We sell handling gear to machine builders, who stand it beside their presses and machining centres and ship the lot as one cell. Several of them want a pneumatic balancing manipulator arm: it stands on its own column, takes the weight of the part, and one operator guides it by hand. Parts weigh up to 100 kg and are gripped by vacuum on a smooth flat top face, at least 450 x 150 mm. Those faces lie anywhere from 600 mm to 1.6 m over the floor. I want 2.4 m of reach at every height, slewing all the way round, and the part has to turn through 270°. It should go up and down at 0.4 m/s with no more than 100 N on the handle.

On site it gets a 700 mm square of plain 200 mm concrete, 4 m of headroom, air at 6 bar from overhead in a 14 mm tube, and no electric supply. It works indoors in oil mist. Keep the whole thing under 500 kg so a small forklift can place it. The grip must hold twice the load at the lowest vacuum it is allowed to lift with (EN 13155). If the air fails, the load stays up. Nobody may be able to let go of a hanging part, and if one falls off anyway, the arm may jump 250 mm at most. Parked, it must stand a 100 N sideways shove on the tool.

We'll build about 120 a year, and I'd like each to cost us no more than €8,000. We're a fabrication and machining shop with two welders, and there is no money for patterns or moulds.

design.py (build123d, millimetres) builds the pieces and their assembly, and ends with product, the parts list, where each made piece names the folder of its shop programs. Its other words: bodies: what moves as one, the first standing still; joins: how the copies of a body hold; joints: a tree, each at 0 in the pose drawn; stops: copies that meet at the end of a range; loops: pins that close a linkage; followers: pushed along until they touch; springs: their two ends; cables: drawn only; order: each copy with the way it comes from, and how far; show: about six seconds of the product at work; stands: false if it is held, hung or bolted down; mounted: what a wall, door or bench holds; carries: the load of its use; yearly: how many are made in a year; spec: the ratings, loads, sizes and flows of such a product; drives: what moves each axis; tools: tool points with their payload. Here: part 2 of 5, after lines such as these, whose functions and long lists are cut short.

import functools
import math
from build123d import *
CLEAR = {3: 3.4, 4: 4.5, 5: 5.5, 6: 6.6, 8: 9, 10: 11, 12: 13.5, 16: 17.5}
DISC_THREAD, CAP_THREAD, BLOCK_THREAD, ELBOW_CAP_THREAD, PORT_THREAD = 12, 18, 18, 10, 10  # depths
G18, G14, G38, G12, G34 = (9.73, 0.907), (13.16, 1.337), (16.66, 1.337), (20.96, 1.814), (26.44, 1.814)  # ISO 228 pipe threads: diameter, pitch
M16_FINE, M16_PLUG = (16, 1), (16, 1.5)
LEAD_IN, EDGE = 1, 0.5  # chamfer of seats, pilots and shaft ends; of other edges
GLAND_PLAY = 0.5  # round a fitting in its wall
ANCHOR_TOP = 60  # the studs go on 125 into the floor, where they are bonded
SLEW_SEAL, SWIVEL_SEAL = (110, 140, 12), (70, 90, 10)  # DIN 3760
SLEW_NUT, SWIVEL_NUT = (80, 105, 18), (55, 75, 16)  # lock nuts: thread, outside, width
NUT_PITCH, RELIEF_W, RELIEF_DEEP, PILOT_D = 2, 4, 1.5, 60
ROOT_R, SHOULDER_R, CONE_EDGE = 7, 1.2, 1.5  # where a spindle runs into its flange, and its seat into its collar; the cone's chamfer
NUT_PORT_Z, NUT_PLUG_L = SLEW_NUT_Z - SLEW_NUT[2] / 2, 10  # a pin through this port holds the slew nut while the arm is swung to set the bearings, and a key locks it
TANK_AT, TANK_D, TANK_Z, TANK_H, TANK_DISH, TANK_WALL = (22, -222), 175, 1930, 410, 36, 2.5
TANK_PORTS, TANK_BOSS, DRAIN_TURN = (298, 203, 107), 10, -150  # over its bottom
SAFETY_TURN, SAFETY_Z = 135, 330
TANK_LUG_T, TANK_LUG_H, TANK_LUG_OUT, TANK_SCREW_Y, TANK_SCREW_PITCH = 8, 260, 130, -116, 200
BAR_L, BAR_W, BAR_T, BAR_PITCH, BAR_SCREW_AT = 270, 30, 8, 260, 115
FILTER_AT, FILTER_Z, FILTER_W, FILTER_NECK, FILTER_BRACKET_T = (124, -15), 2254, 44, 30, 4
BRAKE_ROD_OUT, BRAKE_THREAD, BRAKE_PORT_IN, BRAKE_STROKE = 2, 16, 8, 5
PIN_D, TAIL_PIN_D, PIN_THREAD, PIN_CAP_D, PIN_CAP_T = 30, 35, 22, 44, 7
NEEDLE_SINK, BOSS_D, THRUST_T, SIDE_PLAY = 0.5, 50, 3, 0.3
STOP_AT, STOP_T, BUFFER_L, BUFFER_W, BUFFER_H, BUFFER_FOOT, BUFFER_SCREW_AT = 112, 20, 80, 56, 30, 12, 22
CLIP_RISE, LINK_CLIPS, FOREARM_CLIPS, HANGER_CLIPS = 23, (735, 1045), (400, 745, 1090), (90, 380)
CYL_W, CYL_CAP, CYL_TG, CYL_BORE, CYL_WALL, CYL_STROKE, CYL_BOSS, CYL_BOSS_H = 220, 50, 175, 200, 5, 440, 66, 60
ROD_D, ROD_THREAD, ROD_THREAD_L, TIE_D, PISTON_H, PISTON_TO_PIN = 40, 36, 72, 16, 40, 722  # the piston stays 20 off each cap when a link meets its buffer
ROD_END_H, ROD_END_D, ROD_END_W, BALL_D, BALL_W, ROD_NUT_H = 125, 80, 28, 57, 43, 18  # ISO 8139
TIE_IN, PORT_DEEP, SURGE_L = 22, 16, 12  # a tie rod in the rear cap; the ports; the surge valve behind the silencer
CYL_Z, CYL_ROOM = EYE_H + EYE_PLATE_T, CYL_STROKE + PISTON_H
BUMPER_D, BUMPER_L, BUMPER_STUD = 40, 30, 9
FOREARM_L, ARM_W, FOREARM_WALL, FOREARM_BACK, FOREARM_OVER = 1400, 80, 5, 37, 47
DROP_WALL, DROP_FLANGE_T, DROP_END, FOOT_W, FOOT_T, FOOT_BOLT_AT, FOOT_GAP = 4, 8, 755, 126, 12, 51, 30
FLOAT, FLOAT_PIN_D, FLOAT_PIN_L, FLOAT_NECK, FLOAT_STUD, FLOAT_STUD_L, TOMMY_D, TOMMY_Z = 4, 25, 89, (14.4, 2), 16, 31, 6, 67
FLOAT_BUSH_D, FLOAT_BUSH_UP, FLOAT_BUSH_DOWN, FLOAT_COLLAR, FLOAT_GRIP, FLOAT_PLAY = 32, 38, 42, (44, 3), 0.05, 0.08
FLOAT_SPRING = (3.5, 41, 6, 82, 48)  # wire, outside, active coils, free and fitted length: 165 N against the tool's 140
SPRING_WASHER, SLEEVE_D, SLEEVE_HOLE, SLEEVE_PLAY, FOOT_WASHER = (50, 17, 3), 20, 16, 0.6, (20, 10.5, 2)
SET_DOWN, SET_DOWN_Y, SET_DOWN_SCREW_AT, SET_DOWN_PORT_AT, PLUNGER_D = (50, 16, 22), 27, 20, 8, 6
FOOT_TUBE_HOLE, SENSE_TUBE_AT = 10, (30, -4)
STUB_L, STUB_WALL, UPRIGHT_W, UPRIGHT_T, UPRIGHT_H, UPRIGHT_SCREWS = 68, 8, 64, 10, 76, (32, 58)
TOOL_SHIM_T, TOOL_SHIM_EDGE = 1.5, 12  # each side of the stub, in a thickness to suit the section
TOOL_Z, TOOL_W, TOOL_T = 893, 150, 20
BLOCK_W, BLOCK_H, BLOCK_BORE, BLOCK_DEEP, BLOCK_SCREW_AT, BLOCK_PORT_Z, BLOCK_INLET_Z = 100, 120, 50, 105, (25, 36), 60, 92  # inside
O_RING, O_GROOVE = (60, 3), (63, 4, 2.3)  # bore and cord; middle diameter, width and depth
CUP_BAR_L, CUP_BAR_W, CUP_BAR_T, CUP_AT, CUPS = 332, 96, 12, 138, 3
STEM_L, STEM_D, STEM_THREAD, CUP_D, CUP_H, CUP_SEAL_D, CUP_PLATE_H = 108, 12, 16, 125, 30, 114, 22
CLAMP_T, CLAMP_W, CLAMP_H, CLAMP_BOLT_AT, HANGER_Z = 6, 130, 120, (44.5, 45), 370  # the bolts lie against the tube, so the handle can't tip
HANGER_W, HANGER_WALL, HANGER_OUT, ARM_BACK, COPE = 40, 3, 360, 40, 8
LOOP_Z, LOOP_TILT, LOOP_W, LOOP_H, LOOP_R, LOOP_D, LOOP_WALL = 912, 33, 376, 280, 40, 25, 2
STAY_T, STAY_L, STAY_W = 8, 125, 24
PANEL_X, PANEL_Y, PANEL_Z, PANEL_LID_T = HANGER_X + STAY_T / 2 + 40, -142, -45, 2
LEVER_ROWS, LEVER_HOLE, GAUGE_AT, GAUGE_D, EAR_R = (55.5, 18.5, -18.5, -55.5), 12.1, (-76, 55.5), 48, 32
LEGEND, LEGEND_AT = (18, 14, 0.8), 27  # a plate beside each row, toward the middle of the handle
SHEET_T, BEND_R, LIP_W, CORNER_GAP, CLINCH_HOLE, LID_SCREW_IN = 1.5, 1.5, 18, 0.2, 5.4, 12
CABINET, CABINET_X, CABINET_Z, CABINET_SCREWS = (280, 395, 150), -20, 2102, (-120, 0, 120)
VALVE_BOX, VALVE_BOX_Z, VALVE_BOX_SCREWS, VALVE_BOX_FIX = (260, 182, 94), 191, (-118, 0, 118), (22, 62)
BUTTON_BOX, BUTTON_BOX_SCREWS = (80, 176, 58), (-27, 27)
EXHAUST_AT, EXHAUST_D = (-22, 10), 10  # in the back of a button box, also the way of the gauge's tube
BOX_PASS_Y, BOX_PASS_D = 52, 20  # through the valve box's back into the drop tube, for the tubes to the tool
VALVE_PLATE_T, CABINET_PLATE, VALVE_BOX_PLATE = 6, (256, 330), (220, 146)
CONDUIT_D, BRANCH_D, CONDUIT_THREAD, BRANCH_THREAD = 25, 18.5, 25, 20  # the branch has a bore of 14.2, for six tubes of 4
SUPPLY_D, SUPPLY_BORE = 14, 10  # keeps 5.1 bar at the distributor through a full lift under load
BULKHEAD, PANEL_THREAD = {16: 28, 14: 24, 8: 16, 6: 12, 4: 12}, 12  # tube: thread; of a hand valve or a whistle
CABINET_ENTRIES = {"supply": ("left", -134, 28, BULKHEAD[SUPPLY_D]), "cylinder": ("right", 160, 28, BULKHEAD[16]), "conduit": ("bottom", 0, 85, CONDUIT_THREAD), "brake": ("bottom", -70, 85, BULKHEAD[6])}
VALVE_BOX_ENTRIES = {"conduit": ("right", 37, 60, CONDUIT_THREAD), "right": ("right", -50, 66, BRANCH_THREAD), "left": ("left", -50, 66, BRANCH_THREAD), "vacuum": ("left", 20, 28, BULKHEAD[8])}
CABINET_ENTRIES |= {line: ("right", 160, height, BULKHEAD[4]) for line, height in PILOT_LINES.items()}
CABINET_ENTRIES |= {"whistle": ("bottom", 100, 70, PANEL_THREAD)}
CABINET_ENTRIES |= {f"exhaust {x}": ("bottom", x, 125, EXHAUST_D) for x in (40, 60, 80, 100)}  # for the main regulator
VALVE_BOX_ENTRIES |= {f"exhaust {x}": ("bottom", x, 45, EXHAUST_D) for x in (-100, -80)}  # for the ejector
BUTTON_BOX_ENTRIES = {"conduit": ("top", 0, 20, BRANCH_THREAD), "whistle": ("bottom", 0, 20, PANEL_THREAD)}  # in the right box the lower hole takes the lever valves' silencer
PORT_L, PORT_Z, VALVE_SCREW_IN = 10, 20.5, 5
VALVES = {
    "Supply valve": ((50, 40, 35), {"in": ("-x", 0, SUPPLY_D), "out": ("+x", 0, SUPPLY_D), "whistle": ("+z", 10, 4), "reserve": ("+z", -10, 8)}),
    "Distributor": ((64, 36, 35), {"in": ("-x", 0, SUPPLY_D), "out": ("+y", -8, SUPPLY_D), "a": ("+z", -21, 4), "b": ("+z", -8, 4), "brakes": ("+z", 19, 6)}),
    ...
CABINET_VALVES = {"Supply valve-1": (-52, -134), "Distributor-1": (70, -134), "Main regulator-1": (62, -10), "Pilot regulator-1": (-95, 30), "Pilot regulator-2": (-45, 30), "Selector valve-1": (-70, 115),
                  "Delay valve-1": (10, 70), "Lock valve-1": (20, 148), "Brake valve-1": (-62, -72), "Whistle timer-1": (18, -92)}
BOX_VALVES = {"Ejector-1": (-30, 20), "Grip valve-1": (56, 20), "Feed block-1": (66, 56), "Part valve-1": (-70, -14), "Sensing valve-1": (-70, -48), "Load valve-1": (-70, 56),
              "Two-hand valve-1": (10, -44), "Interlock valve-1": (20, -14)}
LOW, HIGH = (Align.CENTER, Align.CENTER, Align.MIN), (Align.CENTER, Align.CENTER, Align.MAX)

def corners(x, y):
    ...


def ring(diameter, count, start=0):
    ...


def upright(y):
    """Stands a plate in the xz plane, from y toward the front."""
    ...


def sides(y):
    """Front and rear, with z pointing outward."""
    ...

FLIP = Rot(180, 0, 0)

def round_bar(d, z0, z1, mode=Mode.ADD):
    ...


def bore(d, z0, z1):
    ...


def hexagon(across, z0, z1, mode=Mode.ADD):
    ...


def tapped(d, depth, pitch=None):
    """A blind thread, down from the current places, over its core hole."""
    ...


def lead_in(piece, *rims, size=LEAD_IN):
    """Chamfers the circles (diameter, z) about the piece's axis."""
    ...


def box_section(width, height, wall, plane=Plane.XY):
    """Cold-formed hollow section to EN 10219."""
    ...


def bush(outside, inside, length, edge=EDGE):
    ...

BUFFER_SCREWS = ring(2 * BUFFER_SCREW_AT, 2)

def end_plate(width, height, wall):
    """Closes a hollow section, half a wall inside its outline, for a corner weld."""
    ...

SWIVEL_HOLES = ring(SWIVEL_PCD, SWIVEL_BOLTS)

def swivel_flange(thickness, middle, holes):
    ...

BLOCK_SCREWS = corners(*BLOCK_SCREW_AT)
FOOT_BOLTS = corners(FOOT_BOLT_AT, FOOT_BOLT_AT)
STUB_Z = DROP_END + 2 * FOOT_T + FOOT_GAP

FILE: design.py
SLEEVE_L, SPRING_Z = FOOT_GAP + FOOT_T + FLOAT, STUB_Z + FLOAT_COLLAR[1] + FLOAT_SPRING[4]
SET_DOWN_SCREWS, SET_DOWN_PORTS = ([(side * at, 0) for side in (-1, 1)] for at in (SET_DOWN_SCREW_AT, SET_DOWN_PORT_AT))
BLOCK_PORTS = [Rot(0, 0, turn) * Pos(BLOCK_W / 2, 0, BLOCK_PORT_Z) * Rot(0, 90, 0) for turn in (0, 180)]
CUP_PLACES = [*ring(2 * CUP_AT, 2), Pos()]
BLOCK_INLET = Rot(0, 0, 180) * Pos(BLOCK_W / 2, 0, BLOCK_INLET_Z) * Rot(0, 90, 0)


def make_drop_flange():
    with BuildPart() as piece:
        add(swivel_flange(DROP_FLANGE_T, PILOT_D, SWIVEL_HOLES))
        lead_in(piece, (PILOT_D, DROP_FLANGE_T))
    return piece.part


def make_drop_tube():
    with BuildPart() as piece:
        extrude(box_section(ARM_W, ARM_W, DROP_WALL, Plane.XY.offset(-DROP_END)), amount=DROP_END - DROP_FLANGE_T)
        with Locations(Pos(0, 0, -VALVE_BOX_Z) * upright(-ARM_W / 2)):
            with Locations(*corners(*VALVE_BOX_FIX)):
                Hole(4 / 2, 2 * DROP_WALL)
            with Locations((0, BOX_PASS_Y)):
                Hole(BOX_PASS_D / 2, 2 * DROP_WALL)
    return piece.part


def foot_plate(middle, corner):
    with BuildPart() as piece:
        with BuildSketch():
            RectangleRounded(FOOT_W, FOOT_W, 8)
        extrude(amount=FOOT_T)
        Hole(middle / 2)
        with Locations(*FOOT_BOLTS):
            Hole(corner / 2)
    return piece.part


def make_foot_plate():
    with BuildPart() as piece:
        add(foot_plate(M16_FINE[0], CLEAR[10]))
        with Locations((0, SET_DOWN_Y)):
            with Locations(*SET_DOWN_SCREWS):
                Hole(4 / 2)
            with Locations(*SET_DOWN_PORTS):
                Hole(FOOT_TUBE_HOLE / 2)
        with Locations(SENSE_TUBE_AT):
            Hole(FOOT_TUBE_HOLE / 2)
    return piece.part


def make_float_plate():
    with BuildPart() as piece:
        add(foot_plate(FLOAT_BUSH_D, SLEEVE_HOLE))
        lead_in(piece, (FLOAT_BUSH_D, FOOT_T))
    return piece.part


def make_float_pin():
    """From its shoulder under the foot plate; a bar through the cross hole screws it in, and the hole is then packed with grease."""
    neck_d, neck_w = FLOAT_NECK
    with BuildPart() as piece:
        round_bar(M16_FINE[0], neck_w, FOOT_T + neck_w)
        round_bar(neck_d, 0, neck_w)
        round_bar(FLOAT_PIN_D - FLOAT_PLAY, -FLOAT_PIN_L, 0)
        round_bar(FLOAT_STUD - 2 * RELIEF_DEEP, -FLOAT_PIN_L - RELIEF_W, -FLOAT_PIN_L)
        round_bar(FLOAT_STUD, -FLOAT_PIN_L - FLOAT_STUD_L, -FLOAT_PIN_L - RELIEF_W)
        lead_in(piece, (M16_FINE[0], FOOT_T + neck_w), (FLOAT_STUD, -FLOAT_PIN_L - FLOAT_STUD_L), (FLOAT_PIN_D - FLOAT_PLAY, -FLOAT_PIN_L))
        with Locations(Pos(0, 0, -TOMMY_Z) * upright(0)):
            Hole(TOMMY_D / 2)
    return piece.part


def make_float_bush():
    """Its collar lies under the float plate at z = 0, and seats the spring."""
    with BuildPart() as piece:
        round_bar(FLOAT_BUSH_D + FLOAT_GRIP, 0, FOOT_T)
        with Locations((0, 0, FOOT_T)):
            Cone((FLOAT_BUSH_D + FLOAT_GRIP) / 2, (FLOAT_BUSH_D - GLAND_PLAY) / 2, 2 * LEAD_IN, align=LOW)
        round_bar(FLOAT_BUSH_D - GLAND_PLAY, -FLOAT_BUSH_DOWN, FLOAT_BUSH_UP)
        round_bar(FLOAT_COLLAR[0], -FLOAT_COLLAR[1], 0)
        Hole(FLOAT_PIN_D / 2)
        lead_in(piece, (FLOAT_PIN_D, FLOAT_BUSH_UP), (FLOAT_PIN_D, -FLOAT_BUSH_DOWN), (FLOAT_BUSH_D - GLAND_PLAY, FLOAT_BUSH_UP), size=EDGE)
    return piece.part


def make_float_spring():
    wire, outside, _, _, fitted = FLOAT_SPRING
    return bush(outside, outside - 2 * wire, fitted, 0)


def make_foot_sleeve():
    """Clamped by its bolt; the float plate moves between its shoulder and the washer under it."""
    with BuildPart() as piece:
        round_bar(SLEEVE_D, 0, FOOT_GAP)
        round_bar(SLEEVE_HOLE - SLEEVE_PLAY, FOOT_GAP, SLEEVE_L)
        Hole(FOOT_WASHER[1] / 2)
        lead_in(piece, (SLEEVE_D, 0), (SLEEVE_HOLE - SLEEVE_PLAY, SLEEVE_L), size=EDGE)
    return piece.part


def make_tool_stub():
    with BuildPart() as piece:
        extrude(box_section(ARM_W, ARM_W, STUB_WALL, Plane.XY.offset(-STUB_L)), amount=STUB_L)
        with Locations(*[Pos(0, 0, STUB_Z - TOOL_Z + z) * Rot(0, 90, 0) for z in UPRIGHT_SCREWS]):
            Hole(8 / 2)
    return piece.part


def make_tool_upright():
    with BuildPart() as piece:
        with BuildSketch() as outline:
            Rectangle(UPRIGHT_W, UPRIGHT_H, align=(Align.CENTER, Align.MIN))
            fillet(outline.vertices().group_by(Axis.Y)[-1], 8)
        extrude(amount=UPRIGHT_T)
        with Locations(*[(0, z) for z in UPRIGHT_SCREWS]):
            Hole(CLEAR[8] / 2)
    return piece.part


def make_tool_shim():
    with BuildPart() as piece:
        with BuildSketch():
            with Locations((0, UPRIGHT_SCREWS[0] - TOOL_SHIM_EDGE)):
                RectangleRounded(ARM_W - 4 * STUB_WALL, UPRIGHT_SCREWS[1] - UPRIGHT_SCREWS[0] + 2 * TOOL_SHIM_EDGE, 4, align=(Align.CENTER, Align.MIN))
        extrude(amount=TOOL_SHIM_T)
        with Locations(*[(0, z) for z in UPRIGHT_SCREWS]):
            Hole(CLEAR[8] / 2)
    return piece.part


def make_tool_plate():
    with BuildPart() as piece:
        with BuildSketch():
            RectangleRounded(TOOL_W, TOOL_W, 5)
        extrude(amount=TOOL_T)
        with Locations(*BLOCK_SCREWS):
            Hole(CLEAR[8] / 2)
    return piece.part


def make_vacuum_block():
    """Spacer, vacuum reservoir and distributor in one; the tool plate is its lid."""
    middle, width, depth = O_GROOVE
    with BuildPart() as piece:
        Box(BLOCK_W, BLOCK_W, BLOCK_H, align=LOW)
        bore(BLOCK_BORE, BLOCK_H - BLOCK_DEEP, BLOCK_H)
        Hole(STEM_THREAD / 2)  # M16 x 1, for the middle cup's stem, which goes in with thread sealant
        with BuildSketch(Plane.XY.offset(BLOCK_H)):
            Circle((middle + width) / 2)
            Circle((middle - width) / 2, mode=Mode.SUBTRACT)
        extrude(amount=-depth, mode=Mode.SUBTRACT)
        with Locations(Pos(0, 0, BLOCK_H), FLIP), Locations(*BLOCK_SCREWS):
            tapped(8, BLOCK_THREAD)
        with Locations(*BLOCK_PORTS, BLOCK_INLET):
            Cylinder(G18[0] / 2, PORT_THREAD, align=HIGH, mode=Mode.SUBTRACT)
            Cylinder(8.8 / 2, BLOCK_W / 2, align=HIGH, mode=Mode.SUBTRACT)
    return piece.part


def make_cup_bar():
    with BuildPart() as piece:
        with BuildSketch():
            SlotOverall(CUP_BAR_L, CUP_BAR_W)
        extrude(amount=CUP_BAR_T)
        with Locations(*CUP_PLACES):
            Hole((STEM_THREAD + GLAND_PLAY) / 2)
        with Locations(*BLOCK_SCREWS):
            Hole(CLEAR[8] / 2)
    return piece.part


# ---------------------------------------------------------------- handle

HANGER_L = LOOP_Z - LOOP_D / 2 + COPE - HANGER_Z - HANGER_W / 2
ARM_L = ARM_BACK + HANGER_OUT + HANGER_W / 2


def make_clamp_plate():
    with BuildPart() as piece:
        with BuildSketch():
            RectangleRounded(CLAMP_W, CLAMP_H, 8)
        extrude(amount=CLAMP_T)
        with Locations(*corners(*CLAMP_BOLT_AT)):
            Hole(CLEAR[8] / 2)
    return piece.part


def make_hanger_arm():
    with BuildPart() as piece:
        extrude(box_section(HANGER_W, HANGER_W, HANGER_WALL), amount=ARM_L)
    return piece.part


def make_hanger_end():
    return end_plate(HANGER_W, HANGER_W, HANGER_WALL)


def make_hanger():
    with BuildPart() as piece:
        extrude(box_section(HANGER_W, HANGER_W, HANGER_WALL), amount=HANGER_L)
        with Locations(Pos(0, 0, COPE - LOOP_D / 2) * Rot(0, 90, 0)):
            Hole(LOOP_D / 2)  # saddle for the loop
        with Locations(*[Pos(HANGER_W / 2, 0, HANGER_L - z) * Rot(0, 90, 0) for z in HANGER_CLIPS]):
            Cylinder(3 / 2, 4 * HANGER_WALL, mode=Mode.SUBTRACT)
    return piece.part


def make_loop_half():
    with BuildPart() as piece:
        with BuildLine() as path:
            FilletPolyline((0, 0), (LOOP_W / 2, 0), (LOOP_W / 2, -LOOP_H), (0, -LOOP_H), radius=LOOP_R)
        with BuildSketch(Plane.YZ):
            Circle(LOOP_D / 2)
            Circle(LOOP_D / 2 - LOOP_WALL, mode=Mode.SUBTRACT)
        sweep(path=path.line)
    return piece.part


def make_box_stay():
    with BuildPart() as piece:
        with BuildSketch() as outline:
            with Locations((0, -LOOP_D / 2 + 6)):
                Rectangle(STAY_W, STAY_L, align=(Align.CENTER, Align.MAX))
            fillet(outline.vertices().group_by(Axis.Y)[0], 5)
            Circle(LOOP_D / 2, mode=Mode.SUBTRACT)
        extrude(amount=STAY_T)
    return piece.part


# ---------------------------------------------------------------- folded boxes


def entry(size, wall, along, height, thread):
    """The outer face of a wall entry, with z pointing outward and x down the box or across it."""
    width, tall, _ = size
    return {"right": Location(Plane((width / 2, along, height), (0, -1, 0), (1, 0, 0))), "left": Location(Plane((-width / 2, along, height), (0, -1, 0), (-1, 0, 0))),
            "top": Location(Plane((along, tall / 2, height), (1, 0, 0), (0, 1, 0))), "bottom": Location(Plane((along, -tall / 2, height), (1, 0, 0), (0, -1, 0)))}[wall]


def lid_screws(size, columns):
    return [(x, side * (size[1] / 2 - LID_SCREW_IN)) for side in (-1, 1) for x in columns]


def folded_box(size, columns, entries, back_holes):
    """A tray of one blank: four walls, and a return lip on the top and the bottom one."""
    width, tall, depth = size
    outer = BEND_R + SHEET_T
    with BuildPart() as piece:
        for plane, across, along, lip in ((Plane.XZ, width, tall, False), (Plane.YZ, tall, width, True)):
            with BuildSketch(plane):
                with Locations((0, (depth if lip else depth + 20) / 2)):
                    RectangleRounded(across, depth if lip else depth + 20, outer)
                    RectangleRounded(across - 2 * SHEET_T, (depth if lip else depth + 20) - 2 * SHEET_T, BEND_R, mode=Mode.SUBTRACT)
                with Locations((0, depth - outer if lip else depth)):
                    Rectangle(across - 2 * LIP_W if lip else across, 30, align=(Align.CENTER, Align.MIN), mode=Mode.SUBTRACT)
            extrude(amount=along / 2 - outer, both=True)
        with Locations(*[(side * (width - SHEET_T) / 2, 0, 2 * outer) for side in (-1, 1)]):
            Box(SHEET_T, tall - 2 * CORNER_GAP, depth - 2 * outer, align=LOW)  # the side walls close the corners
        with Locations(*[(x, y, depth) for x, y in lid_screws(size, columns)]):
            Cylinder(CLINCH_HOLE / 2, 4 * SHEET_T, mode=Mode.SUBTRACT)
        for wall_entry in entries.values():
            with Locations(entry(size, *wall_entry)):
                Cylinder((wall_entry[3] + GLAND_PLAY) / 2, 4 * SHEET_T, mode=Mode.SUBTRACT)
        for d, places in back_holes.items():
            with Locations(*places):
                Cylinder(d / 2, 4 * SHEET_T, mode=Mode.SUBTRACT)
    return piece.part


def lid(size, columns, thickness):
    with BuildPart() as piece:
        with BuildSketch():
            RectangleRounded(size[0], size[1], 3)
        extrude(amount=thickness)
        with Locations(*lid_screws(size, columns)):
            Hole(CLEAR[4] / 2)
    return piece.part


def kind(copy):
    return copy.rpartition("-")[0]


def valve_screws(name):
    """Two screws, at opposite corners of a valve's block."""
    length, width, _ = VALVES[name][0]
    return [(-length / 2 + 5, -width / 2 + 5), (length / 2 - 5, width / 2 - 5)]


def valve_plate(size, back_holes, valves):
    with BuildPart() as piece:
        with BuildSketch():
            RectangleRounded(*size, 6)
        extrude(amount=VALVE_PLATE_T)
        for d, places in back_holes.items():
            with Locations(*places):
                Hole(d / 2)
        for name, at in valves.items():
            with Locations(at), Locations(*valve_screws(kind(name))):
                Hole(4 / 2)
    return piece.part


CABINET_FIXINGS = corners(BAR_SCREW_AT, BAR_PITCH / 2)
CABINET_BACK, VALVE_BOX_BACK, BUTTON_BOX_BACK = {CLEAR[8]: CABINET_FIXINGS}, {CLEAR[4]: corners(*VALVE_BOX_FIX), BOX_PASS_D + 1: [(0, BOX_PASS_Y)]}, {EXHAUST_D: [EXHAUST_AT]}


def make_cabinet():
    return folded_box(CABINET, CABINET_SCREWS, CABINET_ENTRIES, CABINET_BACK)


def make_cabinet_lid():
    return lid(CABINET, CABINET_SCREWS, SHEET_T)


def make_cabinet_plate():
    return valve_plate(CABINET_PLATE, CABINET_BACK, CABINET_VALVES)


def make_valve_box():
    return folded_box(VALVE_BOX, VALVE_BOX_SCREWS, VALVE_BOX_ENTRIES, VALVE_BOX_BACK)


def make_valve_box_lid():
    return lid(VALVE_BOX, VALVE_BOX_SCREWS, SHEET_T)


def make_valve_box_plate():
    return valve_plate(VALVE_BOX_PLATE, VALVE_BOX_BACK, BOX_VALVES)


def make_button_box():
    return folded_box(BUTTON_BOX, BUTTON_BOX_SCREWS, BUTTON_BOX_ENTRIES, BUTTON_BOX_BACK)


def make_left_panel():
    with BuildPart() as piece:
        add(lid(BUTTON_BOX, BUTTON_BOX_SCREWS, PANEL_LID_T))
        with Locations(*[(0, y) for y in LEVER_ROWS]):
            Hole(LEVER_HOLE / 2)
    return piece.part


def make_right_panel():
    with BuildPart() as piece:
        add(make_left_panel())
        with BuildSketch():
            with Locations(GAUGE_AT):
                Circle(EAR_R)
                Rectangle(-GAUGE_AT[0] - BUTTON_BOX[0] / 2, 1.5 * EAR_R, align=(Align.MIN, Align.CENTER))
                Circle((GAUGE_D + GLAND_PLAY) / 2, mode=Mode.SUBTRACT)
        extrude(amount=PANEL_LID_T)
    return piece.part


# ---------------------------------------------------------------- bought: fasteners


@functools.cache
def cap_screw(d, length):  # ISO 4762
    head, key = {4: (7, 3), 5: (8.5, 4), 6: (10, 5), 8: (13, 6), 10: (16, 8), 12: (18, 10), 16: (24, 14)}[d]
    with BuildPart() as piece:
        round_bar(d, -length, 0)
        round_bar(head, 0, d)
        lead_in(piece, (head, d), size=d / 10)
        hexagon(key, 0.45 * d, d, Mode.SUBTRACT)
    return piece.part


@functools.cache
def sunk_screw(d, length):  # ISO 10642
    head = 2.24 * d
    with BuildPart() as piece:
        round_bar(d, -length, 0)
        Cone(d / 2, head / 2, (head - d) / 2, align=HIGH)
        hexagon({6: 4, 10: 6}[d], -0.4 * d, 0, Mode.SUBTRACT)
    return piece.part


@functools.cache
def button_screw(d, length):  # ISO 7380
    head, height, key = {3: (5.7, 1.65, 2), 4: (7.6, 2.2, 2.5), 5: (9.5, 2.75, 3), 8: (14, 4.4, 5)}[d]
    with BuildPart() as piece:
        with BuildSketch(Plane.XZ):
            with BuildLine():
                Polyline((0.38 * d, height), (0, height), (0, -length), (d / 2, -length), (d / 2, 0), (head / 2, 0), (head / 2, 0.15 * height))
                RadiusArc((head / 2, 0.15 * height), (0.38 * d, height), -0.6 * head)
            make_face()
        revolve(axis=Axis.Z)
        hexagon(key, 0.4 * height, height, Mode.SUBTRACT)
    return piece.part


def hex_bolt(d, length):  # ISO 4017
    across, head = {10: (16, 6.4)}[d]
    with BuildPart() as piece:
        round_bar(d, -length, 0)
        hexagon(across, 0, head)
    return piece.part


@functools.cache
def hex_nut(d, across, height):
    with BuildPart() as piece:
        hexagon(across, 0, height)
        Hole(d / 2)
    return piece.part


NUTS = {8: (13, 6.8), 10: (16, 8.4), 12: (18, 10.8), 16: (24, 14.8)}  # ISO 4032: across flats, height
LOCK_NUTS = {12: (15, 2.5), 16: (19, 2.5), 20: (24, 3), 24: (28, 3), 25: (30, 3.5), 28: (32, 3)}


def nut(d):
    return hex_nut(d, *NUTS[d])


@functools.cache
def nylon_nut(d):  # ISO 7040
    across, height = NUTS[d]
    with BuildPart() as piece:
        add(nut(d))
        round_bar(0.94 * across, height, height + 0.3 * d)
        lead_in(piece, (0.94 * across, height + 0.3 * d), size=d / 10)
        Hole(d / 2)
    return piece.part


def lock_nut(d):
    return hex_nut(d, *LOCK_NUTS[d])


def make_clinch_nut():
    with BuildPart() as piece:
        round_bar(CLINCH_HOLE, -0.9, 0)
        round_bar(7.9, 0, 2)
        Hole(4 / 2)
    return piece.part


def make_anchor():
    with BuildPart() as piece:
        round_bar(16, 0, ANCHOR_TOP)
        lead_in(piece, (16, ANCHOR_TOP), size=1.5)
    return piece.part


# ---------------------------------------------------------------- bought: bearings, seals and buffers


def raceway(bearing):
    """Radius of the cup's raceway at its back, and its slope."""
    inside, outside, _, _, cup_w, angle, roller, _ = bearing
    slope = math.tan(math.radians(angle))
    return (inside + outside) / 4 + roller / 2 - slope * cup_w / 2, slope


def bearing_cup(bearing):
    back, slope = raceway(bearing)
    with BuildPart() as piece:
        round_bar(bearing[1], 0, bearing[4])
        lead_in(piece, (bearing[1], 0))
        Cone(back, back + slope * bearing[4], bearing[4], align=LOW, mode=Mode.SUBTRACT)
    return piece.part


def bearing_cone(bearing):
    """Inner ring with its rollers; its back lies at the bearing's full width."""
    inside, _, width, cone_w, _, angle, roller, count = bearing
    back, slope = raceway(bearing)
    middle, long = width - 0.56 * cone_w, 0.6 * cone_w
    pitch_r = back + slope * middle - (roller / 2 + 0.03) / math.cos(math.radians(angle))
    track = lambda z: pitch_r - 0.48 * roller + slope * (z - middle)
    low, high = width - cone_w + 2, width - 0.18 * cone_w
    with BuildPart() as piece:
        with BuildSketch(Plane.XZ):
            Polygon((inside / 2, width - cone_w), (track(low) + 1, width - cone_w), (track(low) + 1, low), (track(low), low), (track(high), high), (track(high) + roller / 3, high), (track(high) + roller / 3, width),
                    (inside / 2 + CONE_EDGE, width), (inside / 2, width - CONE_EDGE), align=None)
        revolve(axis=Axis.Z)
        with Locations(*[place * Pos(0, 0, middle) * Rot(0, angle, 0) for place in ring(2 * pitch_r, count)]):
            Cylinder(roller / 2, long)
    return piece.part


def shaft_seal(seal):
    """The air side lies on z = 0."""
    shaft, outside, width = seal
    room = (outside - shaft) / 2
    with BuildPart() as piece:
        with BuildSketch(Plane.XZ):
            Polygon(*[(shaft / 2 + a * room, b * width) for a, b in ((0.2, 0), (0.95, 0), (1, 0.1), (1, 1), (0.75, 1), (0.75, 0.3), (0.35, 0.3), (0.35, 0.95), (0.2, 0.95), (0, 0.72), (0.2, 0.3))], align=None)
        revolve(axis=Axis.Z)
    return piece.part


def make_swivel_nut():
    """A tubular pin spanner turns it, and three set screws lock its thread, all from its outer face."""
    thread, outside, width = SWIVEL_NUT
    with BuildPart() as piece:
        add(bush(outside, thread, width, LEAD_IN))
        with Locations((0, 0, width)):
            with Locations(*ring((thread + outside) / 2, 4, 45)):
                Cylinder(5 / 2, 6, align=HIGH, mode=Mode.SUBTRACT)
            with Locations(*ring((thread + outside) / 2, 3)):
                Cylinder(3 / 2, 3, align=HIGH, mode=Mode.SUBTRACT)
    return piece.part


def make_slew_nut():
    """A pin holds it, and three set screws lock its thread, all from its rim."""
    thread, outside, width = SLEW_NUT
    with BuildPart() as piece:
        add(bush(outside, thread, width, LEAD_IN))
        with Locations(*[place * Pos(0, 0, width / 2) * Rot(0, 90, 0) for place in ring(outside, 6)]):
            Hole(8 / 2, 8)
        with Locations(*[place * Pos(0, 0, width / 2) * Rot(0, 90, 0) for place in ring(outside, 3, 30)]):
            Hole(4 / 2, 3)
    return piece.part


def make_nut_plug():
    with BuildPart() as piece:
        round_bar(M16_PLUG[0], -NUT_PLUG_L, 0)
        hexagon(8, -5, 0, Mode.SUBTRACT)
    return piece.part


def make_end_cover():
    with BuildPart() as piece:
        round_bar(SLEW_SEAL[1], 0, SLEW_SEAL[2])
        bore(SLEW_SEAL[1] - 6, 2.5, SLEW_SEAL[2])
    return piece.part


def make_grease_nipple():
    with BuildPart() as piece:
        round_bar(8, -5.5, 0)
        hexagon(9, 0, 3)
        round_bar(4.5, 3, 7)
        with Locations((0, 0, 7.5)):
            Sphere(3.25)
        Hole(1)
    return piece.part


def needle_cup(size):
    """The outer ring with its two lip seals."""
    outside, width, wall, _, _, seal = size
    with BuildPart() as piece:
        round_bar(outside, 0, width)
        fillet(piece.edges().filter_by(GeomType.CIRCLE), 0.8)
        bore(outside - 2 * wall, seal, width - seal)
        Hole(PIN_D / 2 + 0.1)
    return piece.part


def needle_cage(size):
    _, width, _, needle, count, seal = size
    middle, room = (PIN_D + needle) / 2, width - 2 * seal
    with BuildPart() as piece:
        with Locations((0, 0, width / 2)):
            Cylinder(middle + 0.25 * needle, room - 0.2)
            Cylinder(middle - 0.2 * needle, room, mode=Mode.SUBTRACT)
            with PolarLocations(middle, count):
                Cylinder(needle / 2 - 0.01, room - 1.6)
    return piece.part


def make_thrust_washer():
    return bush(BOSS_D, PIN_D + 0.2, THRUST_T, 0.3)


def make_buffer():
    with BuildPart() as piece:
        Box(BUFFER_L, BUFFER_W, BUFFER_H, align=LOW)
        fillet(piece.edges().group_by(Axis.Z)[-1], 3)
        with Locations((0, 0, BUFFER_H)), Locations(*BUFFER_SCREWS):
            CounterBoreHole(CLEAR[8] / 2, 15 / 2, BUFFER_H - BUFFER_FOOT)
    return piece.part


def make_bumper():
    with BuildPart() as piece:
        round_bar(BUMPER_D, 0, BUMPER_L)
        lead_in(piece, (BUMPER_D, BUMPER_L), size=EDGE)
        round_bar(8, -BUMPER_STUD, 0)
    return piece.part


def make_o_ring():
    with BuildPart() as piece:
        Torus(sum(O_RING) / 2, O_RING[1] / 2)
    return piece.part


# ---------------------------------------------------------------- bought: cylinders

ROD_TIP = ROD_THREAD_L - ROD_END_H - ROD_NUT_H - 2
CYL_CORNERS = corners(CYL_TG / 2, CYL_TG / 2)
SILENCER_PORT = Pos(CYL_W / 2, 0, CYL_CAP / 2) * Rot(0, 90, 0)
LIFT_PORT = Pos(0, CYL_W / 2, CYL_CAP / 2) * Rot(-90, 0, 0)


def cylinder_cap(port, deep, inner):
    with BuildPart() as piece:
        with BuildSketch():
            RectangleRounded(CYL_W, CYL_W, 8)
        extrude(amount=CYL_CAP)
        with Locations(*CYL_CORNERS):
            Hole(TIE_D / 2)
        with Locations(port):
            Cylinder(G34[0] / 2, deep, align=HIGH, mode=Mode.SUBTRACT)
            Cylinder(18 / 2, CYL_W / 2, align=HIGH, mode=Mode.SUBTRACT)
        with Locations((0, 0, inner)):
            Cylinder(30, 1.5 * CYL_CAP, mode=Mode.SUBTRACT)  # cushion chamber
    return piece.part


def make_rear_cap():
    return cylinder_cap(SILENCER_PORT, PORT_DEEP + SURGE_L, CYL_CAP)


def make_front_cap():
    with BuildPart() as piece:
        add(cylinder_cap(LIFT_PORT, PORT_DEEP, 0))
        round_bar(CYL_BOSS, CYL_CAP, CYL_CAP + CYL_BOSS_H)
        lead_in(piece, (CYL_BOSS, CYL_CAP + CYL_BOSS_H), size=3)
        Hole(ROD_D / 2 + 0.03)
    return piece.part


def make_barrel():
    return bush(CYL_BORE + 2 * CYL_WALL, CYL_BORE, CYL_ROOM, 0)


def make_tie_rod():
    with BuildPart() as piece:
        round_bar(TIE_D, -TIE_IN, CYL_ROOM + CYL_CAP - 8)
    return piece.part


def make_piston_rod():
    """From the middle of the rod end's ball down."""
    tip = ROD_TIP
    with BuildPart() as piece:
        round_bar(ROD_THREAD, tip - ROD_THREAD_L, tip)
        round_bar(ROD_D, -PISTON_TO_PIN, tip - ROD_THREAD_L)
        round_bar(CYL_BORE - 0.2, -PISTON_TO_PIN - PISTON_H, -PISTON_TO_PIN)
        with BuildSketch(Plane.XZ):
            with Locations((CYL_BORE / 2, -PISTON_TO_PIN - PISTON_H / 2)):
                Rectangle(16, 12)  # seal groove
        revolve(axis=Axis.Z, mode=Mode.SUBTRACT)
        with Locations(*[(side * ROD_D, 0, tip - ROD_THREAD_L - 30) for side in (-1, 1)]):
            Box(2 * ROD_D - 36, ROD_D, 18, mode=Mode.SUBTRACT)  # spanner flats
    return piece.part


def make_piston_seal():
    return bush(CYL_BORE, CYL_BORE - 16, 12, 2)


def make_rod_end():
    with BuildPart() as piece:
        with Locations(upright(0)):
            Cylinder(ROD_END_D / 2, ROD_END_W)
        with Locations((0, 0, -62)):
            Cone(23, 13, 32, align=LOW)
        round_bar(46, -ROD_END_H + 20, -62)
        hexagon(50, -ROD_END_H, -ROD_END_H + 20)
        Sphere(BALL_D / 2 + 0.03, rotation=(90, 0, 0), mode=Mode.SUBTRACT)
        bore(ROD_THREAD, -ROD_END_H, -ROD_END_H + 56)
    return piece.part


def make_rod_end_ball():
    with BuildPart() as piece:
        Sphere(BALL_D / 2)
        Cylinder(BALL_D, BALL_W, mode=Mode.INTERSECT)
        Hole(TAIL_PIN_D / 2)
    return piece.part

def make_silencer():
    with BuildPart() as piece:
        round_bar(G34[0], -12, 0)
        hexagon(30, 0, 6)
        round_bar(27, 6, 22)
        bore(17, -12, 18)
    return piece.part


def make_surge_valve():
    """Its sprung disc is left out."""
    with BuildPart() as piece:
        round_bar(G34[0], -SURGE_L, 0)
        Hole(16 / 2)
        hexagon(17, -4, 0, Mode.SUBTRACT)
    return piece.part


def brake_port(size):
    return Pos(0, -size[0] / 2, size[1] - BRAKE_PORT_IN) * Rot(90, 0, 0)


BRAKE_PISTON = (28, 20)  # its faces behind the cylinder's front, rod in


def brake_body(size):
    """From its rear face; the spring and a second piston are left out."""
    width, length, square, screw, piston, rod, _ = size
    front = length - BRAKE_PISTON[1] + BRAKE_STROKE
    with BuildPart() as piece:
        with BuildSketch():
            RectangleRounded(width, width, 5)
        extrude(amount=length)
        with Locations(*corners(square / 2, square / 2)):
            Hole(CLEAR[screw] / 2)
        bore(piston, length - BRAKE_PISTON[0], front)
        bore(2 * rod, front, length - BRAKE_PORT_IN + 2)
        bore(rod + 0.1, front, length)
        with Locations(brake_port(size)):
            Cylinder(G18[0] / 2, 7.5, align=HIGH, mode=Mode.SUBTRACT)
            Cylinder(1.5, width / 2, align=HIGH, mode=Mode.SUBTRACT)
    return piece.part


def brake_rod(size):
    _, length, _, _, piston, rod, thread = size
    tip = length + BRAKE_ROD_OUT
    with BuildPart() as piece:
        round_bar(piston - 0.1, length - BRAKE_PISTON[0], length - BRAKE_PISTON[1])
        round_bar(rod, length - BRAKE_PISTON[1], tip)
        bore(thread, tip - BRAKE_THREAD, tip)
    return piece.part


def lining(guide, thickness):
    with BuildPart() as piece:
        round_bar(guide - 2, 0, thickness)
    return piece.part


# ---------------------------------------------------------------- bought: air supply, valves and fittings

ELBOWS = {14: (24, 21, 36), 8: (14.5, 14, 24), 6: (12.5, 13, 21)}  # tube: body, height of its axis, reach
STUDS = {G18: (14, 6), G14: (17, 8), G38: (21, 8), G12: (24, 9), G34: (30, 11)}  # across flats, thread length


@functools.cache
def push_in_elbow(thread, tube):
    """The stud points to -z, the tube comes from +x."""
    body, height, reach = ELBOWS[tube]
    across, stud = STUDS[thread]
    with BuildPart() as piece:
        round_bar(thread[0], -stud, 0)
        hexagon(across, 0, 5)
        round_bar(body - 1, 5, height + body / 2 + 0.5)
        with Locations(Pos(0, 0, height) * Rot(0, 90, 0)):
            round_bar(body - 2, 0, reach)
            round_bar(body, reach - 12, reach - 3)
            bore(tube, reach - 1.5 * tube, reach)
            bore(0.6 * tube, 0, reach)
        bore(0.7 * tube, -stud, height + 0.35 * tube + 0.5)
    return piece.part


def elbow_mouth(tube):
    _, height, reach = ELBOWS[tube]
    return Pos(reach, 0, height) * Rot(0, 90, 0)


BURST_L, BLOCKING_D, BLOCKING_H, BLOCKING_Z, BLOCKING_REACH, LOWERING_L = 46, 36, 60, 32, 46, 44  # on the lift cylinder's port
DUMP_W, DUMP_L, DUMP_Z, DUMP_SILENCER = 42, 50, 22, (34, 44)
DUMP_PILOT = Pos(0, 0, DUMP_Z) * upright(-DUMP_W / 2 - PORT_L)
BLOCKING_HOSE = Pos(BLOCKING_REACH, 0, BLOCKING_Z) * Rot(0, 90, 0)
BLOCKING_PORTS = {name: Pos(0, 0, z) * upright(-BLOCKING_D / 2 - 4) for name, z in (("lowering", 20), ("bleed", 39), ("lock", 51))}
BLEED_L, BLEED_SEAT, BLEED_COLLAR, BLEED_THROW, BLEED_ROD_L = 42, 8, 3, 4, 450  # so long that a spanner reaches its hexagon past the lowering valve


def make_dump_valve():
    with BuildPart() as piece:
        round_bar(G34[0], -STUDS[G34][1], 0)
        with BuildSketch():
            RectangleRounded(DUMP_W, DUMP_W, 4)
        extrude(amount=DUMP_L)
        with Locations(Pos(0, 0, DUMP_Z) * Rot(0, 90, 0)):
            round_bar(DUMP_SILENCER[0], 0, DUMP_W / 2 + DUMP_SILENCER[1])
        with Locations(DUMP_PILOT):
            round_bar(9, -PORT_L, 0)
            bore(4, -PORT_L, 0)
        Hole(9)
        bore(G34[0], DUMP_L - 14, DUMP_L)
    return piece.part


def make_burst_valve():
    with BuildPart() as piece:
        round_bar(G34[0], -STUDS[G34][1], 0)
        hexagon(32, 0, BURST_L)
        Hole(7)
        bore(G34[0], BURST_L - 14, BURST_L)
    return piece.part


def make_blocking_valve():
    with BuildPart() as piece:
        round_bar(G34[0], -STUDS[G34][1], 0)
        hexagon(32, 0, 6)
        round_bar(BLOCKING_D, 6, BLOCKING_H)
        with Locations(BLOCKING_HOSE):
            round_bar(26, -BLOCKING_REACH, 0)
            bore(16, -24, 0)
            bore(11, -BLOCKING_REACH, 0)
        for name, place in BLOCKING_PORTS.items():
            with Locations(place):
                round_bar(20 if name == "lowering" else 9, -12, 0)
                bore({"lowering": G14[0], "bleed": 5}.get(name, 4), -10, 0)
        with Locations(BLOCKING_PORTS["lowering"]):
            bore(6, -BLOCKING_D / 2, 0)
        bore(12, -STUDS[G34][1], BLOCKING_Z + 6)
    return piece.part


def make_lowering_valve():
    with BuildPart() as piece:
        round_bar(G14[0], -STUDS[G14][1], 0)
        hexagon(17, 0, 6)
        round_bar(20, 6, LOWERING_L - PORT_L)
        round_bar(9, LOWERING_L - PORT_L, LOWERING_L)
        bore(4, LOWERING_L - PORT_L, LOWERING_L)
        bore(6, -STUDS[G14][1], 10)
    return piece.part


def make_bleed_valve():
    """Its spring is left out."""
    chamber_end = BLEED_SEAT + BLEED_COLLAR + BLEED_THROW
    with BuildPart() as piece:
        round_bar(5, -6, 0)
        round_bar(11, 0, BLEED_L - 6)
        hexagon(10, BLEED_L - 6, BLEED_L)
        bore(2, -6, BLEED_SEAT)
        bore(8, BLEED_SEAT, chamber_end)
        bore(4.1, chamber_end, BLEED_L)
        with Locations(Pos(0, 0, BLEED_SEAT + 2) * Rot(0, 90, 0)):
            Hole(3 / 2)  # vent
    return piece.part


def make_bleed_rod():
    """Its collar shuts the valve's seat until the knob is pulled down."""
    with BuildPart() as piece:
        round_bar(7, BLEED_SEAT, BLEED_SEAT + BLEED_COLLAR)
        round_bar(4, BLEED_SEAT, BLEED_ROD_L)
        with Locations((0, 0, BLEED_ROD_L)):
            Sphere(10)
    return piece.part


WHISTLE_D, WHISTLE_H = 32, 20
PLUNGER_TOP, PLUNGER_COLLAR, PLUNGER_SPARE = -6, 4, 1  # in the set-down valve


def make_whistle():
    with BuildPart() as piece:
        round_bar(PANEL_THREAD, -BULKHEAD_IN, 0)
        round_bar(WHISTLE_D, 0, WHISTLE_H)
        lead_in(piece, (WHISTLE_D, WHISTLE_H), size=2)
        bore(4, -BULKHEAD_IN, WHISTLE_H / 2)
        bore(12, WHISTLE_H / 2, WHISTLE_H)
    return piece.part


def make_box_silencer():
    with BuildPart() as piece:
        round_bar(PANEL_THREAD, -8, 0)
        round_bar(WHISTLE_D, 0, WHISTLE_H)
        lead_in(piece, (WHISTLE_D, WHISTLE_H), size=2)
        bore(8, -8, WHISTLE_H - 3)
    return piece.part


def make_set_down_valve():
    """Hangs under the foot plate at z = 0, with its ports through it."""
    with BuildPart() as piece:
        Box(*SET_DOWN, align=HIGH)
        with Locations(*SET_DOWN_PORTS):
            round_bar(9, 0, FOOT_T)
            bore(4, 0, FOOT_T)
        with Locations(*SET_DOWN_SCREWS):
            Hole(CLEAR[4] / 2)
        bore(PLUNGER_D + 0.1, -SET_DOWN[2], PLUNGER_TOP)
        bore(PLUNGER_D + 4, PLUNGER_TOP - PLUNGER_COLLAR - FLOAT, PLUNGER_TOP)
    return piece.part


def make_set_down_plunger():
    """Pressed in by the float plate; its spring and seat are left out."""
    with BuildPart() as piece:
        round_bar(PLUNGER_D, -FOOT_GAP, PLUNGER_TOP - PLUNGER_SPARE)
        round_bar(PLUNGER_D + 3, PLUNGER_TOP - PLUNGER_COLLAR, PLUNGER_TOP - PLUNGER_SPARE)
        lead_in(piece, (PLUNGER_D, -FOOT_GAP))
    return piece.part


UNION_H = 40


def make_rotary_union():
    with BuildPart() as piece:
        round_bar(G12[0], -STUDS[G12][1], 0)
        hexagon(27, 0, 12)
        round_bar(24, 12, UNION_H - 4)
        round_bar(20, UNION_H - 4, UNION_H)
        Hole(SUPPLY_BORE / 2)
        bore(SUPPLY_D, UNION_H - 20, UNION_H)
    return piece.part


BULKHEAD_OUT, BULKHEAD_IN = 22, 16


@functools.cache
def bulkhead(tube):
    thread = BULKHEAD[tube]
    with BuildPart() as piece:
        round_bar(thread, -BULKHEAD_IN, 0)
        hexagon(thread + 3, 0, 4)
        round_bar(thread - 3, 4, BULKHEAD_OUT)
        Hole(tube / 2)
    return piece.part


GLAND_OUT, GLAND_IN, GLAND_BEND = 36, 11, (22, 36)


@functools.cache
def gland(conduit, thread):
    with BuildPart() as piece:
        round_bar(thread, -GLAND_IN, 0)
        hexagon(thread + 4, 0, 6)
        round_bar(conduit + 8, 6, GLAND_OUT)
        lead_in(piece, (conduit + 8, GLAND_OUT), size=2)
        Hole((conduit - 3) / 2)
        bore(conduit + 0.5, 10, GLAND_OUT)
    return piece.part


def make_angle_gland():
    rise, reach = GLAND_BEND
    with BuildPart() as piece:
        with BuildLine() as path:
            FilletPolyline((0, 0, 0), (0, 0, rise), (reach, 0, rise), radius=19)
        with BuildSketch():
            Circle((BRANCH_D + 7) / 2)
            Circle((BRANCH_D + 0.5) / 2, mode=Mode.SUBTRACT)
        sweep(path=path.line)
        round_bar(BRANCH_THREAD, -GLAND_IN, 0)
        bore(BRANCH_D - 3, -GLAND_IN, 0)
    return piece.part


@functools.cache
def conduit_clip(conduit, rise, screw):
    """A snap clip on one screw; the conduit runs along x."""
    with BuildPart() as piece:
        with BuildSketch(Plane.YZ):
            with Locations((0, rise)):
                Circle(conduit / 2 + 3)
            Rectangle(0.8 * conduit, rise, align=(Align.CENTER, Align.MIN))
            with Locations((0, rise)):
                Circle(conduit / 2 + 0.3, mode=Mode.SUBTRACT)
                Rectangle(0.8 * conduit, conduit, align=(Align.CENTER, Align.MIN), mode=Mode.SUBTRACT)
        extrude(amount=8, both=True)
        bore(2 * screw, CLIP_FOOT, rise)
        bore(CLEAR[screw], 0, CLIP_FOOT)
    return piece.part


CLIP_FOOT, BRANCH_RISE = 3, 14.5
TANK_FACE = -TANK_D / 2 - TANK_BOSS
TANK_FIN_T = 5
SAFETY_PORT = Rot(0, 0, SAFETY_TURN) * Pos(-TANK_FACE, 0, SAFETY_Z) * Rot(0, 90, 0)


def make_air_tank():
    with BuildPart() as piece:
        for inset, mode in ((0, Mode.ADD), (TANK_WALL, Mode.SUBTRACT)):
            r, low, high = TANK_D / 2 - inset, TANK_DISH, TANK_H - TANK_DISH
            with BuildSketch(Plane.XZ):
                with Locations((0, low), (0, high)):
                    Ellipse(r, TANK_DISH - inset)
                with Locations((0, TANK_H / 2)):
                    Rectangle(2 * r, high - low)
                split(bisect_by=Plane.YZ)
            revolve(axis=Axis.Z, mode=mode)
        for z in (TANK_DISH + 6, TANK_H - TANK_DISH - 6):
            with BuildSketch(Plane.XZ):
                with Locations((TANK_D / 2 - 0.5, z)):
                    Ellipse(1.8, 4)  # girth weld
            revolve(axis=Axis.Z)
        with Locations(*[Pos(0, 0, z) * upright(TANK_FACE) for z in TANK_PORTS], SAFETY_PORT):
            Cylinder(15, TANK_BOSS + 2 * TANK_WALL, align=HIGH)
            Hole(G38[0] / 2, 2 * TANK_BOSS)
        round_bar(22, -TANK_BOSS, TANK_WALL)
        bore(G14[0], -TANK_BOSS, 2 * TANK_WALL)  # the drain, at the lowest point
        with Locations((0, TANK_D / 2 - 1, TANK_H / 2)):
            Box(TANK_FIN_T, TANK_SCREW_Y - TANK_AT[1] - TANK_D / 2 + 13, TANK_LUG_H, align=(Align.MIN, Align.MIN, Align.CENTER))
        with Locations(*[Pos(0, TANK_SCREW_Y - TANK_AT[1], (TANK_H + side * TANK_SCREW_PITCH) / 2) * Rot(0, 90, 0) for side in (-1, 1)]):
            Cylinder(CLEAR[8] / 2, 4 * TANK_FIN_T, mode=Mode.SUBTRACT)
    return piece.part


def make_tank_plug():
    with BuildPart() as piece:
        round_bar(G38[0], -10, 0)
        round_bar(22, 0, 4)
        hexagon(8, -4, 4, Mode.SUBTRACT)
    return piece.part


def make_safety_valve():
    with BuildPart() as piece:
        round_bar(G38[0], -10, 0)
        hexagon(21, 0, 10)
        round_bar(17, 10, 30)
        round_bar(10, 30, 38)
        bore(8, -10, 8)
    return piece.part


INLET_TUBE_L, CHECK_L, SHUT_L, SHUT_BALL, TUBE_IN = 108, 62, 80, 19, 21


def make_check_valve():
    with BuildPart() as piece:
        round_bar(22, 0, CHECK_L)
        hexagon(24, 24, CHECK_L - 24)
        Hole(SUPPLY_BORE / 2)
        bore(SUPPLY_D, 0, TUBE_IN)
        bore(SUPPLY_D, CHECK_L - TUBE_IN, CHECK_L)
    return piece.part


def make_shut_off_body():
    with BuildPart() as piece:
        round_bar(23, 0, SHUT_L)
        for z in (14, SHUT_L - 24):
            hexagon(26, z, z + 10)
        round_bar(27, 28, SHUT_L - 28)
        with Locations(Pos(0, 0, SHUT_L / 2) * Rot(0, 90, 0)):
            round_bar(14, 0, 22)
            bore(7.06, 0, 22)
            Sphere(SHUT_BALL / 2 + 0.03, mode=Mode.SUBTRACT)
        Hole(SUPPLY_BORE / 2)
        bore(SUPPLY_D, 0, TUBE_IN)
        bore(SUPPLY_D, SHUT_L - TUBE_IN, SHUT_L)
    return piece.part


def make_shut_off_handle():
    with BuildPart() as piece:
        Sphere(SHUT_BALL / 2)
        round_bar(7, 0, 28)
        Cylinder(SUPPLY_BORE / 2, SHUT_BALL, rotation=(0, 90, 0), mode=Mode.SUBTRACT)
        with BuildSketch(Plane.XY.offset(24)):
            with Locations((22, 0)):
                SlotOverall(66, 14)
        extrude(amount=6)
    return piece.part


# Mini ball valve, with the flow along z and the stem along x: length, stud, body, ball, bore, stem, neck, and the handle's height and length
COCK_L, COCK_STUD, COCK_D, COCK_BALL, COCK_BORE, COCK_STEM, COCK_NECK, COCK_H, COCK_REACH = 42, 9, 19, 11.2, 6, 5, 16, 25, 30
COCK_SPINDLE = Rot(0, 90, 0)


def cock_seat():
    with Locations(COCK_SPINDLE):
        round_bar(COCK_STEM + 5, 0, COCK_NECK)
        bore(COCK_STEM + 0.06, 0, COCK_NECK)
        Sphere(COCK_BALL / 2 + 0.03, mode=Mode.SUBTRACT)
    bore(COCK_BORE, -COCK_L / 2, COCK_L / 2)


def make_drain_valve():
    with BuildPart() as piece:
        round_bar(G14[0], COCK_L / 2 - COCK_STUD, COCK_L / 2)
        round_bar(COCK_D, -COCK_L / 2, COCK_L / 2 - COCK_STUD)
        hexagon(COCK_D + 1, -COCK_L / 2, COCK_STUD - COCK_L / 2)
        cock_seat()
    return piece.part


CUP_TEE_L, CUP_TEE_D, CUP_TEE_ARM = 42, 15, 18
CUP_TAKE_OFF = Pos(0, 0, 7) * Rot(0, 0, -90) * Pos(CUP_TEE_ARM, 0) * Rot(0, 90, 0)


def make_cup_tee():
    with BuildPart() as piece:
        round_bar(CUP_TEE_D, -CUP_TEE_L / 2, CUP_TEE_L / 2)
        with Locations(CUP_TAKE_OFF):
            round_bar(8, 2 - CUP_TEE_ARM, 0)
            bore(4, -PORT_L, 0)
            bore(2.5, 2 - CUP_TEE_ARM, 0)
        bore(6, -CUP_TEE_L / 2, CUP_TEE_L / 2)
        bore(8, -CUP_TEE_L / 2, 12 - CUP_TEE_L / 2)
        bore(8, CUP_TEE_L / 2 - 12, CUP_TEE_L / 2)
    return piece.part


def make_cock_handle():
    """The bore through its ball lies along the handle."""
    with BuildPart() as piece:
        Sphere(COCK_BALL / 2)
        round_bar(COCK_STEM, 0, COCK_H)
        Cylinder(COCK_BORE / 2, COCK_BALL, rotation=(0, 90, 0), mode=Mode.SUBTRACT)
        with BuildSketch(Plane.XY.offset(COCK_NECK + 0.5)):
            Circle(COCK_STEM / 2 + 2.5)
            SlotOverall(COCK_REACH, 5.5)
        extrude(amount=COCK_H - COCK_NECK - 0.5)
    return piece.part


FILTER_PORT_Z, FILTER_H, BOWL_THREAD = -26, 48, 36


def make_filter_regulator():
    """Hangs by its neck from z = 0; air passes from -y to +y, the gauge faces +x."""
    with BuildPart() as piece:
        with BuildSketch():
            RectangleRounded(FILTER_W, FILTER_W, 6)
        extrude(amount=-FILTER_H)
        round_bar(FILTER_NECK, 0, 14)
        round_bar(FILTER_NECK - 3, 14, 42)
        with Locations(Pos(0, 0, FILTER_PORT_Z) * Rot(0, 90, 0)):
            round_bar(12, 0, FILTER_W / 2 + 8)
            round_bar(42, FILTER_W / 2 + 8, FILTER_W / 2 + 28)
        with Locations(*[Pos(0, 0, FILTER_PORT_Z) * side for side in sides(FILTER_W / 2)]):
            Cylinder(G38[0] / 2, 10, align=HIGH, mode=Mode.SUBTRACT)
        with Locations(Pos(0, 0, FILTER_PORT_Z) * upright(0)):
            Hole(SUPPLY_BORE / 2)
        bore(BOWL_THREAD, -FILTER_H, 8 - FILTER_H)
    return piece.part


def make_filter_bowl():
    with BuildPart() as piece:
        round_bar(38, -82, 0)
        fillet(piece.edges().sort_by(Axis.Z)[0], 12)
        round_bar(10, -96, -82)
        round_bar(BOWL_THREAD, 0, 7)
        bore(32, -70, 7)
    return piece.part


def port_place(name, port):
    """Where a port leaves a valve's block, with z pointing outward."""
    (length, width, height), ports = VALVES[name]
    face, along, _ = ports[port]
    return {"+x": Pos(length / 2, along, PORT_Z) * Rot(0, 90, 0), "-x": Pos(-length / 2, along, PORT_Z) * Rot(0, -90, 0), "+y": Pos(along, width / 2, PORT_Z) * Rot(-90, 0, 0),
            "-y": Pos(along, -width / 2, PORT_Z) * Rot(90, 0, 0), "+z": Pos(along, 0, height)}[face]


@functools.cache
def valve(name, bonnet=None):
    size, ports = VALVES[name]
    with BuildPart() as piece:
        with BuildSketch():
            RectangleRounded(size[0], size[1], 2)
        extrude(amount=size[2])
        if bonnet:
            round_bar(bonnet[0], size[2], size[2] + bonnet[1])
            lead_in(piece, (bonnet[0], size[2] + bonnet[1]), size=3)
        for port, (_, _, tube) in ports.items():
            with Locations(port_place(name, port)):
                round_bar(tube + 5, 0, PORT_L)
                bore(tube, -2, PORT_L)
        with Locations(*valve_screws(name)):
            Hole(CLEAR[4] / 2)
    return piece.part


HAND_VALVE, HAND_VALVE_PORT, LEVER_PIVOT, LEVER_L = (28, 18, 22), 4.4, (-8, 15), 40


def make_hand_valve():
    """Its shoulder lies under the panel at z = 0; two 4 mm ports face down."""
    with BuildPart() as piece:
        Box(*HAND_VALVE, align=HIGH)
        round_bar(12, 0, PANEL_LID_T + 6)
        with Locations((-HAND_VALVE_PORT, 0), (HAND_VALVE_PORT, 0)):
            bore(4, -HAND_VALVE[2], -HAND_VALVE[2] + 12)
    return piece.part


TEE_DROP, TEE_REACH = 16, 14


def make_feed_tee():
    """Its stem plugs into a port at z = 0; the feed runs through along y."""
    with BuildPart() as piece:
        round_bar(4, -TEE_DROP, 10)
        with Locations(Pos(0, 0, -TEE_DROP) * upright(0)):
            round_bar(8, -TEE_REACH, TEE_REACH)
            bore(2.5, -TEE_REACH, TEE_REACH)
            bore(4, 3, TEE_REACH)
            bore(4, -TEE_REACH, -3)
        bore(2.2, -TEE_DROP, 10)
    return piece.part


def make_lever_head():
    with BuildPart() as piece:
        hexagon(17, 0, 8)
        bore(12, 0, 7)
        with Locations((LEVER_PIVOT[0] + 2, 0, 8)):
            Box(10, 14, 11, align=LOW)
            Box(12, 8.2, 11, align=LOW, mode=Mode.SUBTRACT)
        with Locations(Pos(LEVER_PIVOT[0], 0, LEVER_PIVOT[1]) * upright(0)):
            Cylinder(1.25, 14)
    return piece.part


def make_lever():
    """About its pivot."""
    with BuildPart() as piece:
        with BuildSketch(Plane.XY.offset(-3)):
            with Locations((-4, 0)):
                Rectangle(LEVER_L, 8, align=(Align.MIN, Align.CENTER))
            with Locations((LEVER_L, 0)):
                Circle(13)
        extrude(amount=6)
        with Locations((LEVER_L, 0, 3)):
            Cylinder(7, 3, mode=Mode.SUBTRACT)
        with Locations(upright(0)):
            Hole(1.3)
    return piece.part


def make_legend_plate():
    with BuildPart() as piece:
        with BuildSketch():
            RectangleRounded(*LEGEND[:2], 2)
        extrude(amount=LEGEND[2])
    return piece.part


HOLE_PLUG_HOLE = 12  # hole in the panel
HOLE_PLUG_HEAD = 15.5  # head diameter
HOLE_PLUG_TALL = 1.5  # head height above the panel
HOLE_PLUG_CROWN = 0.3  # how much of that is domed
HOLE_PLUG_DEEP = 9.5  # depth behind the panel's front
HOLE_PLUG_PANEL_MIN = 0.8  # thinnest panel
HOLE_PLUG_PANEL_MAX = 3.2  # thickest panel
HOLE_PLUG_WALL = 1.08  # finger thickness
HOLE_PLUG_FINGERS = 4  # fingers
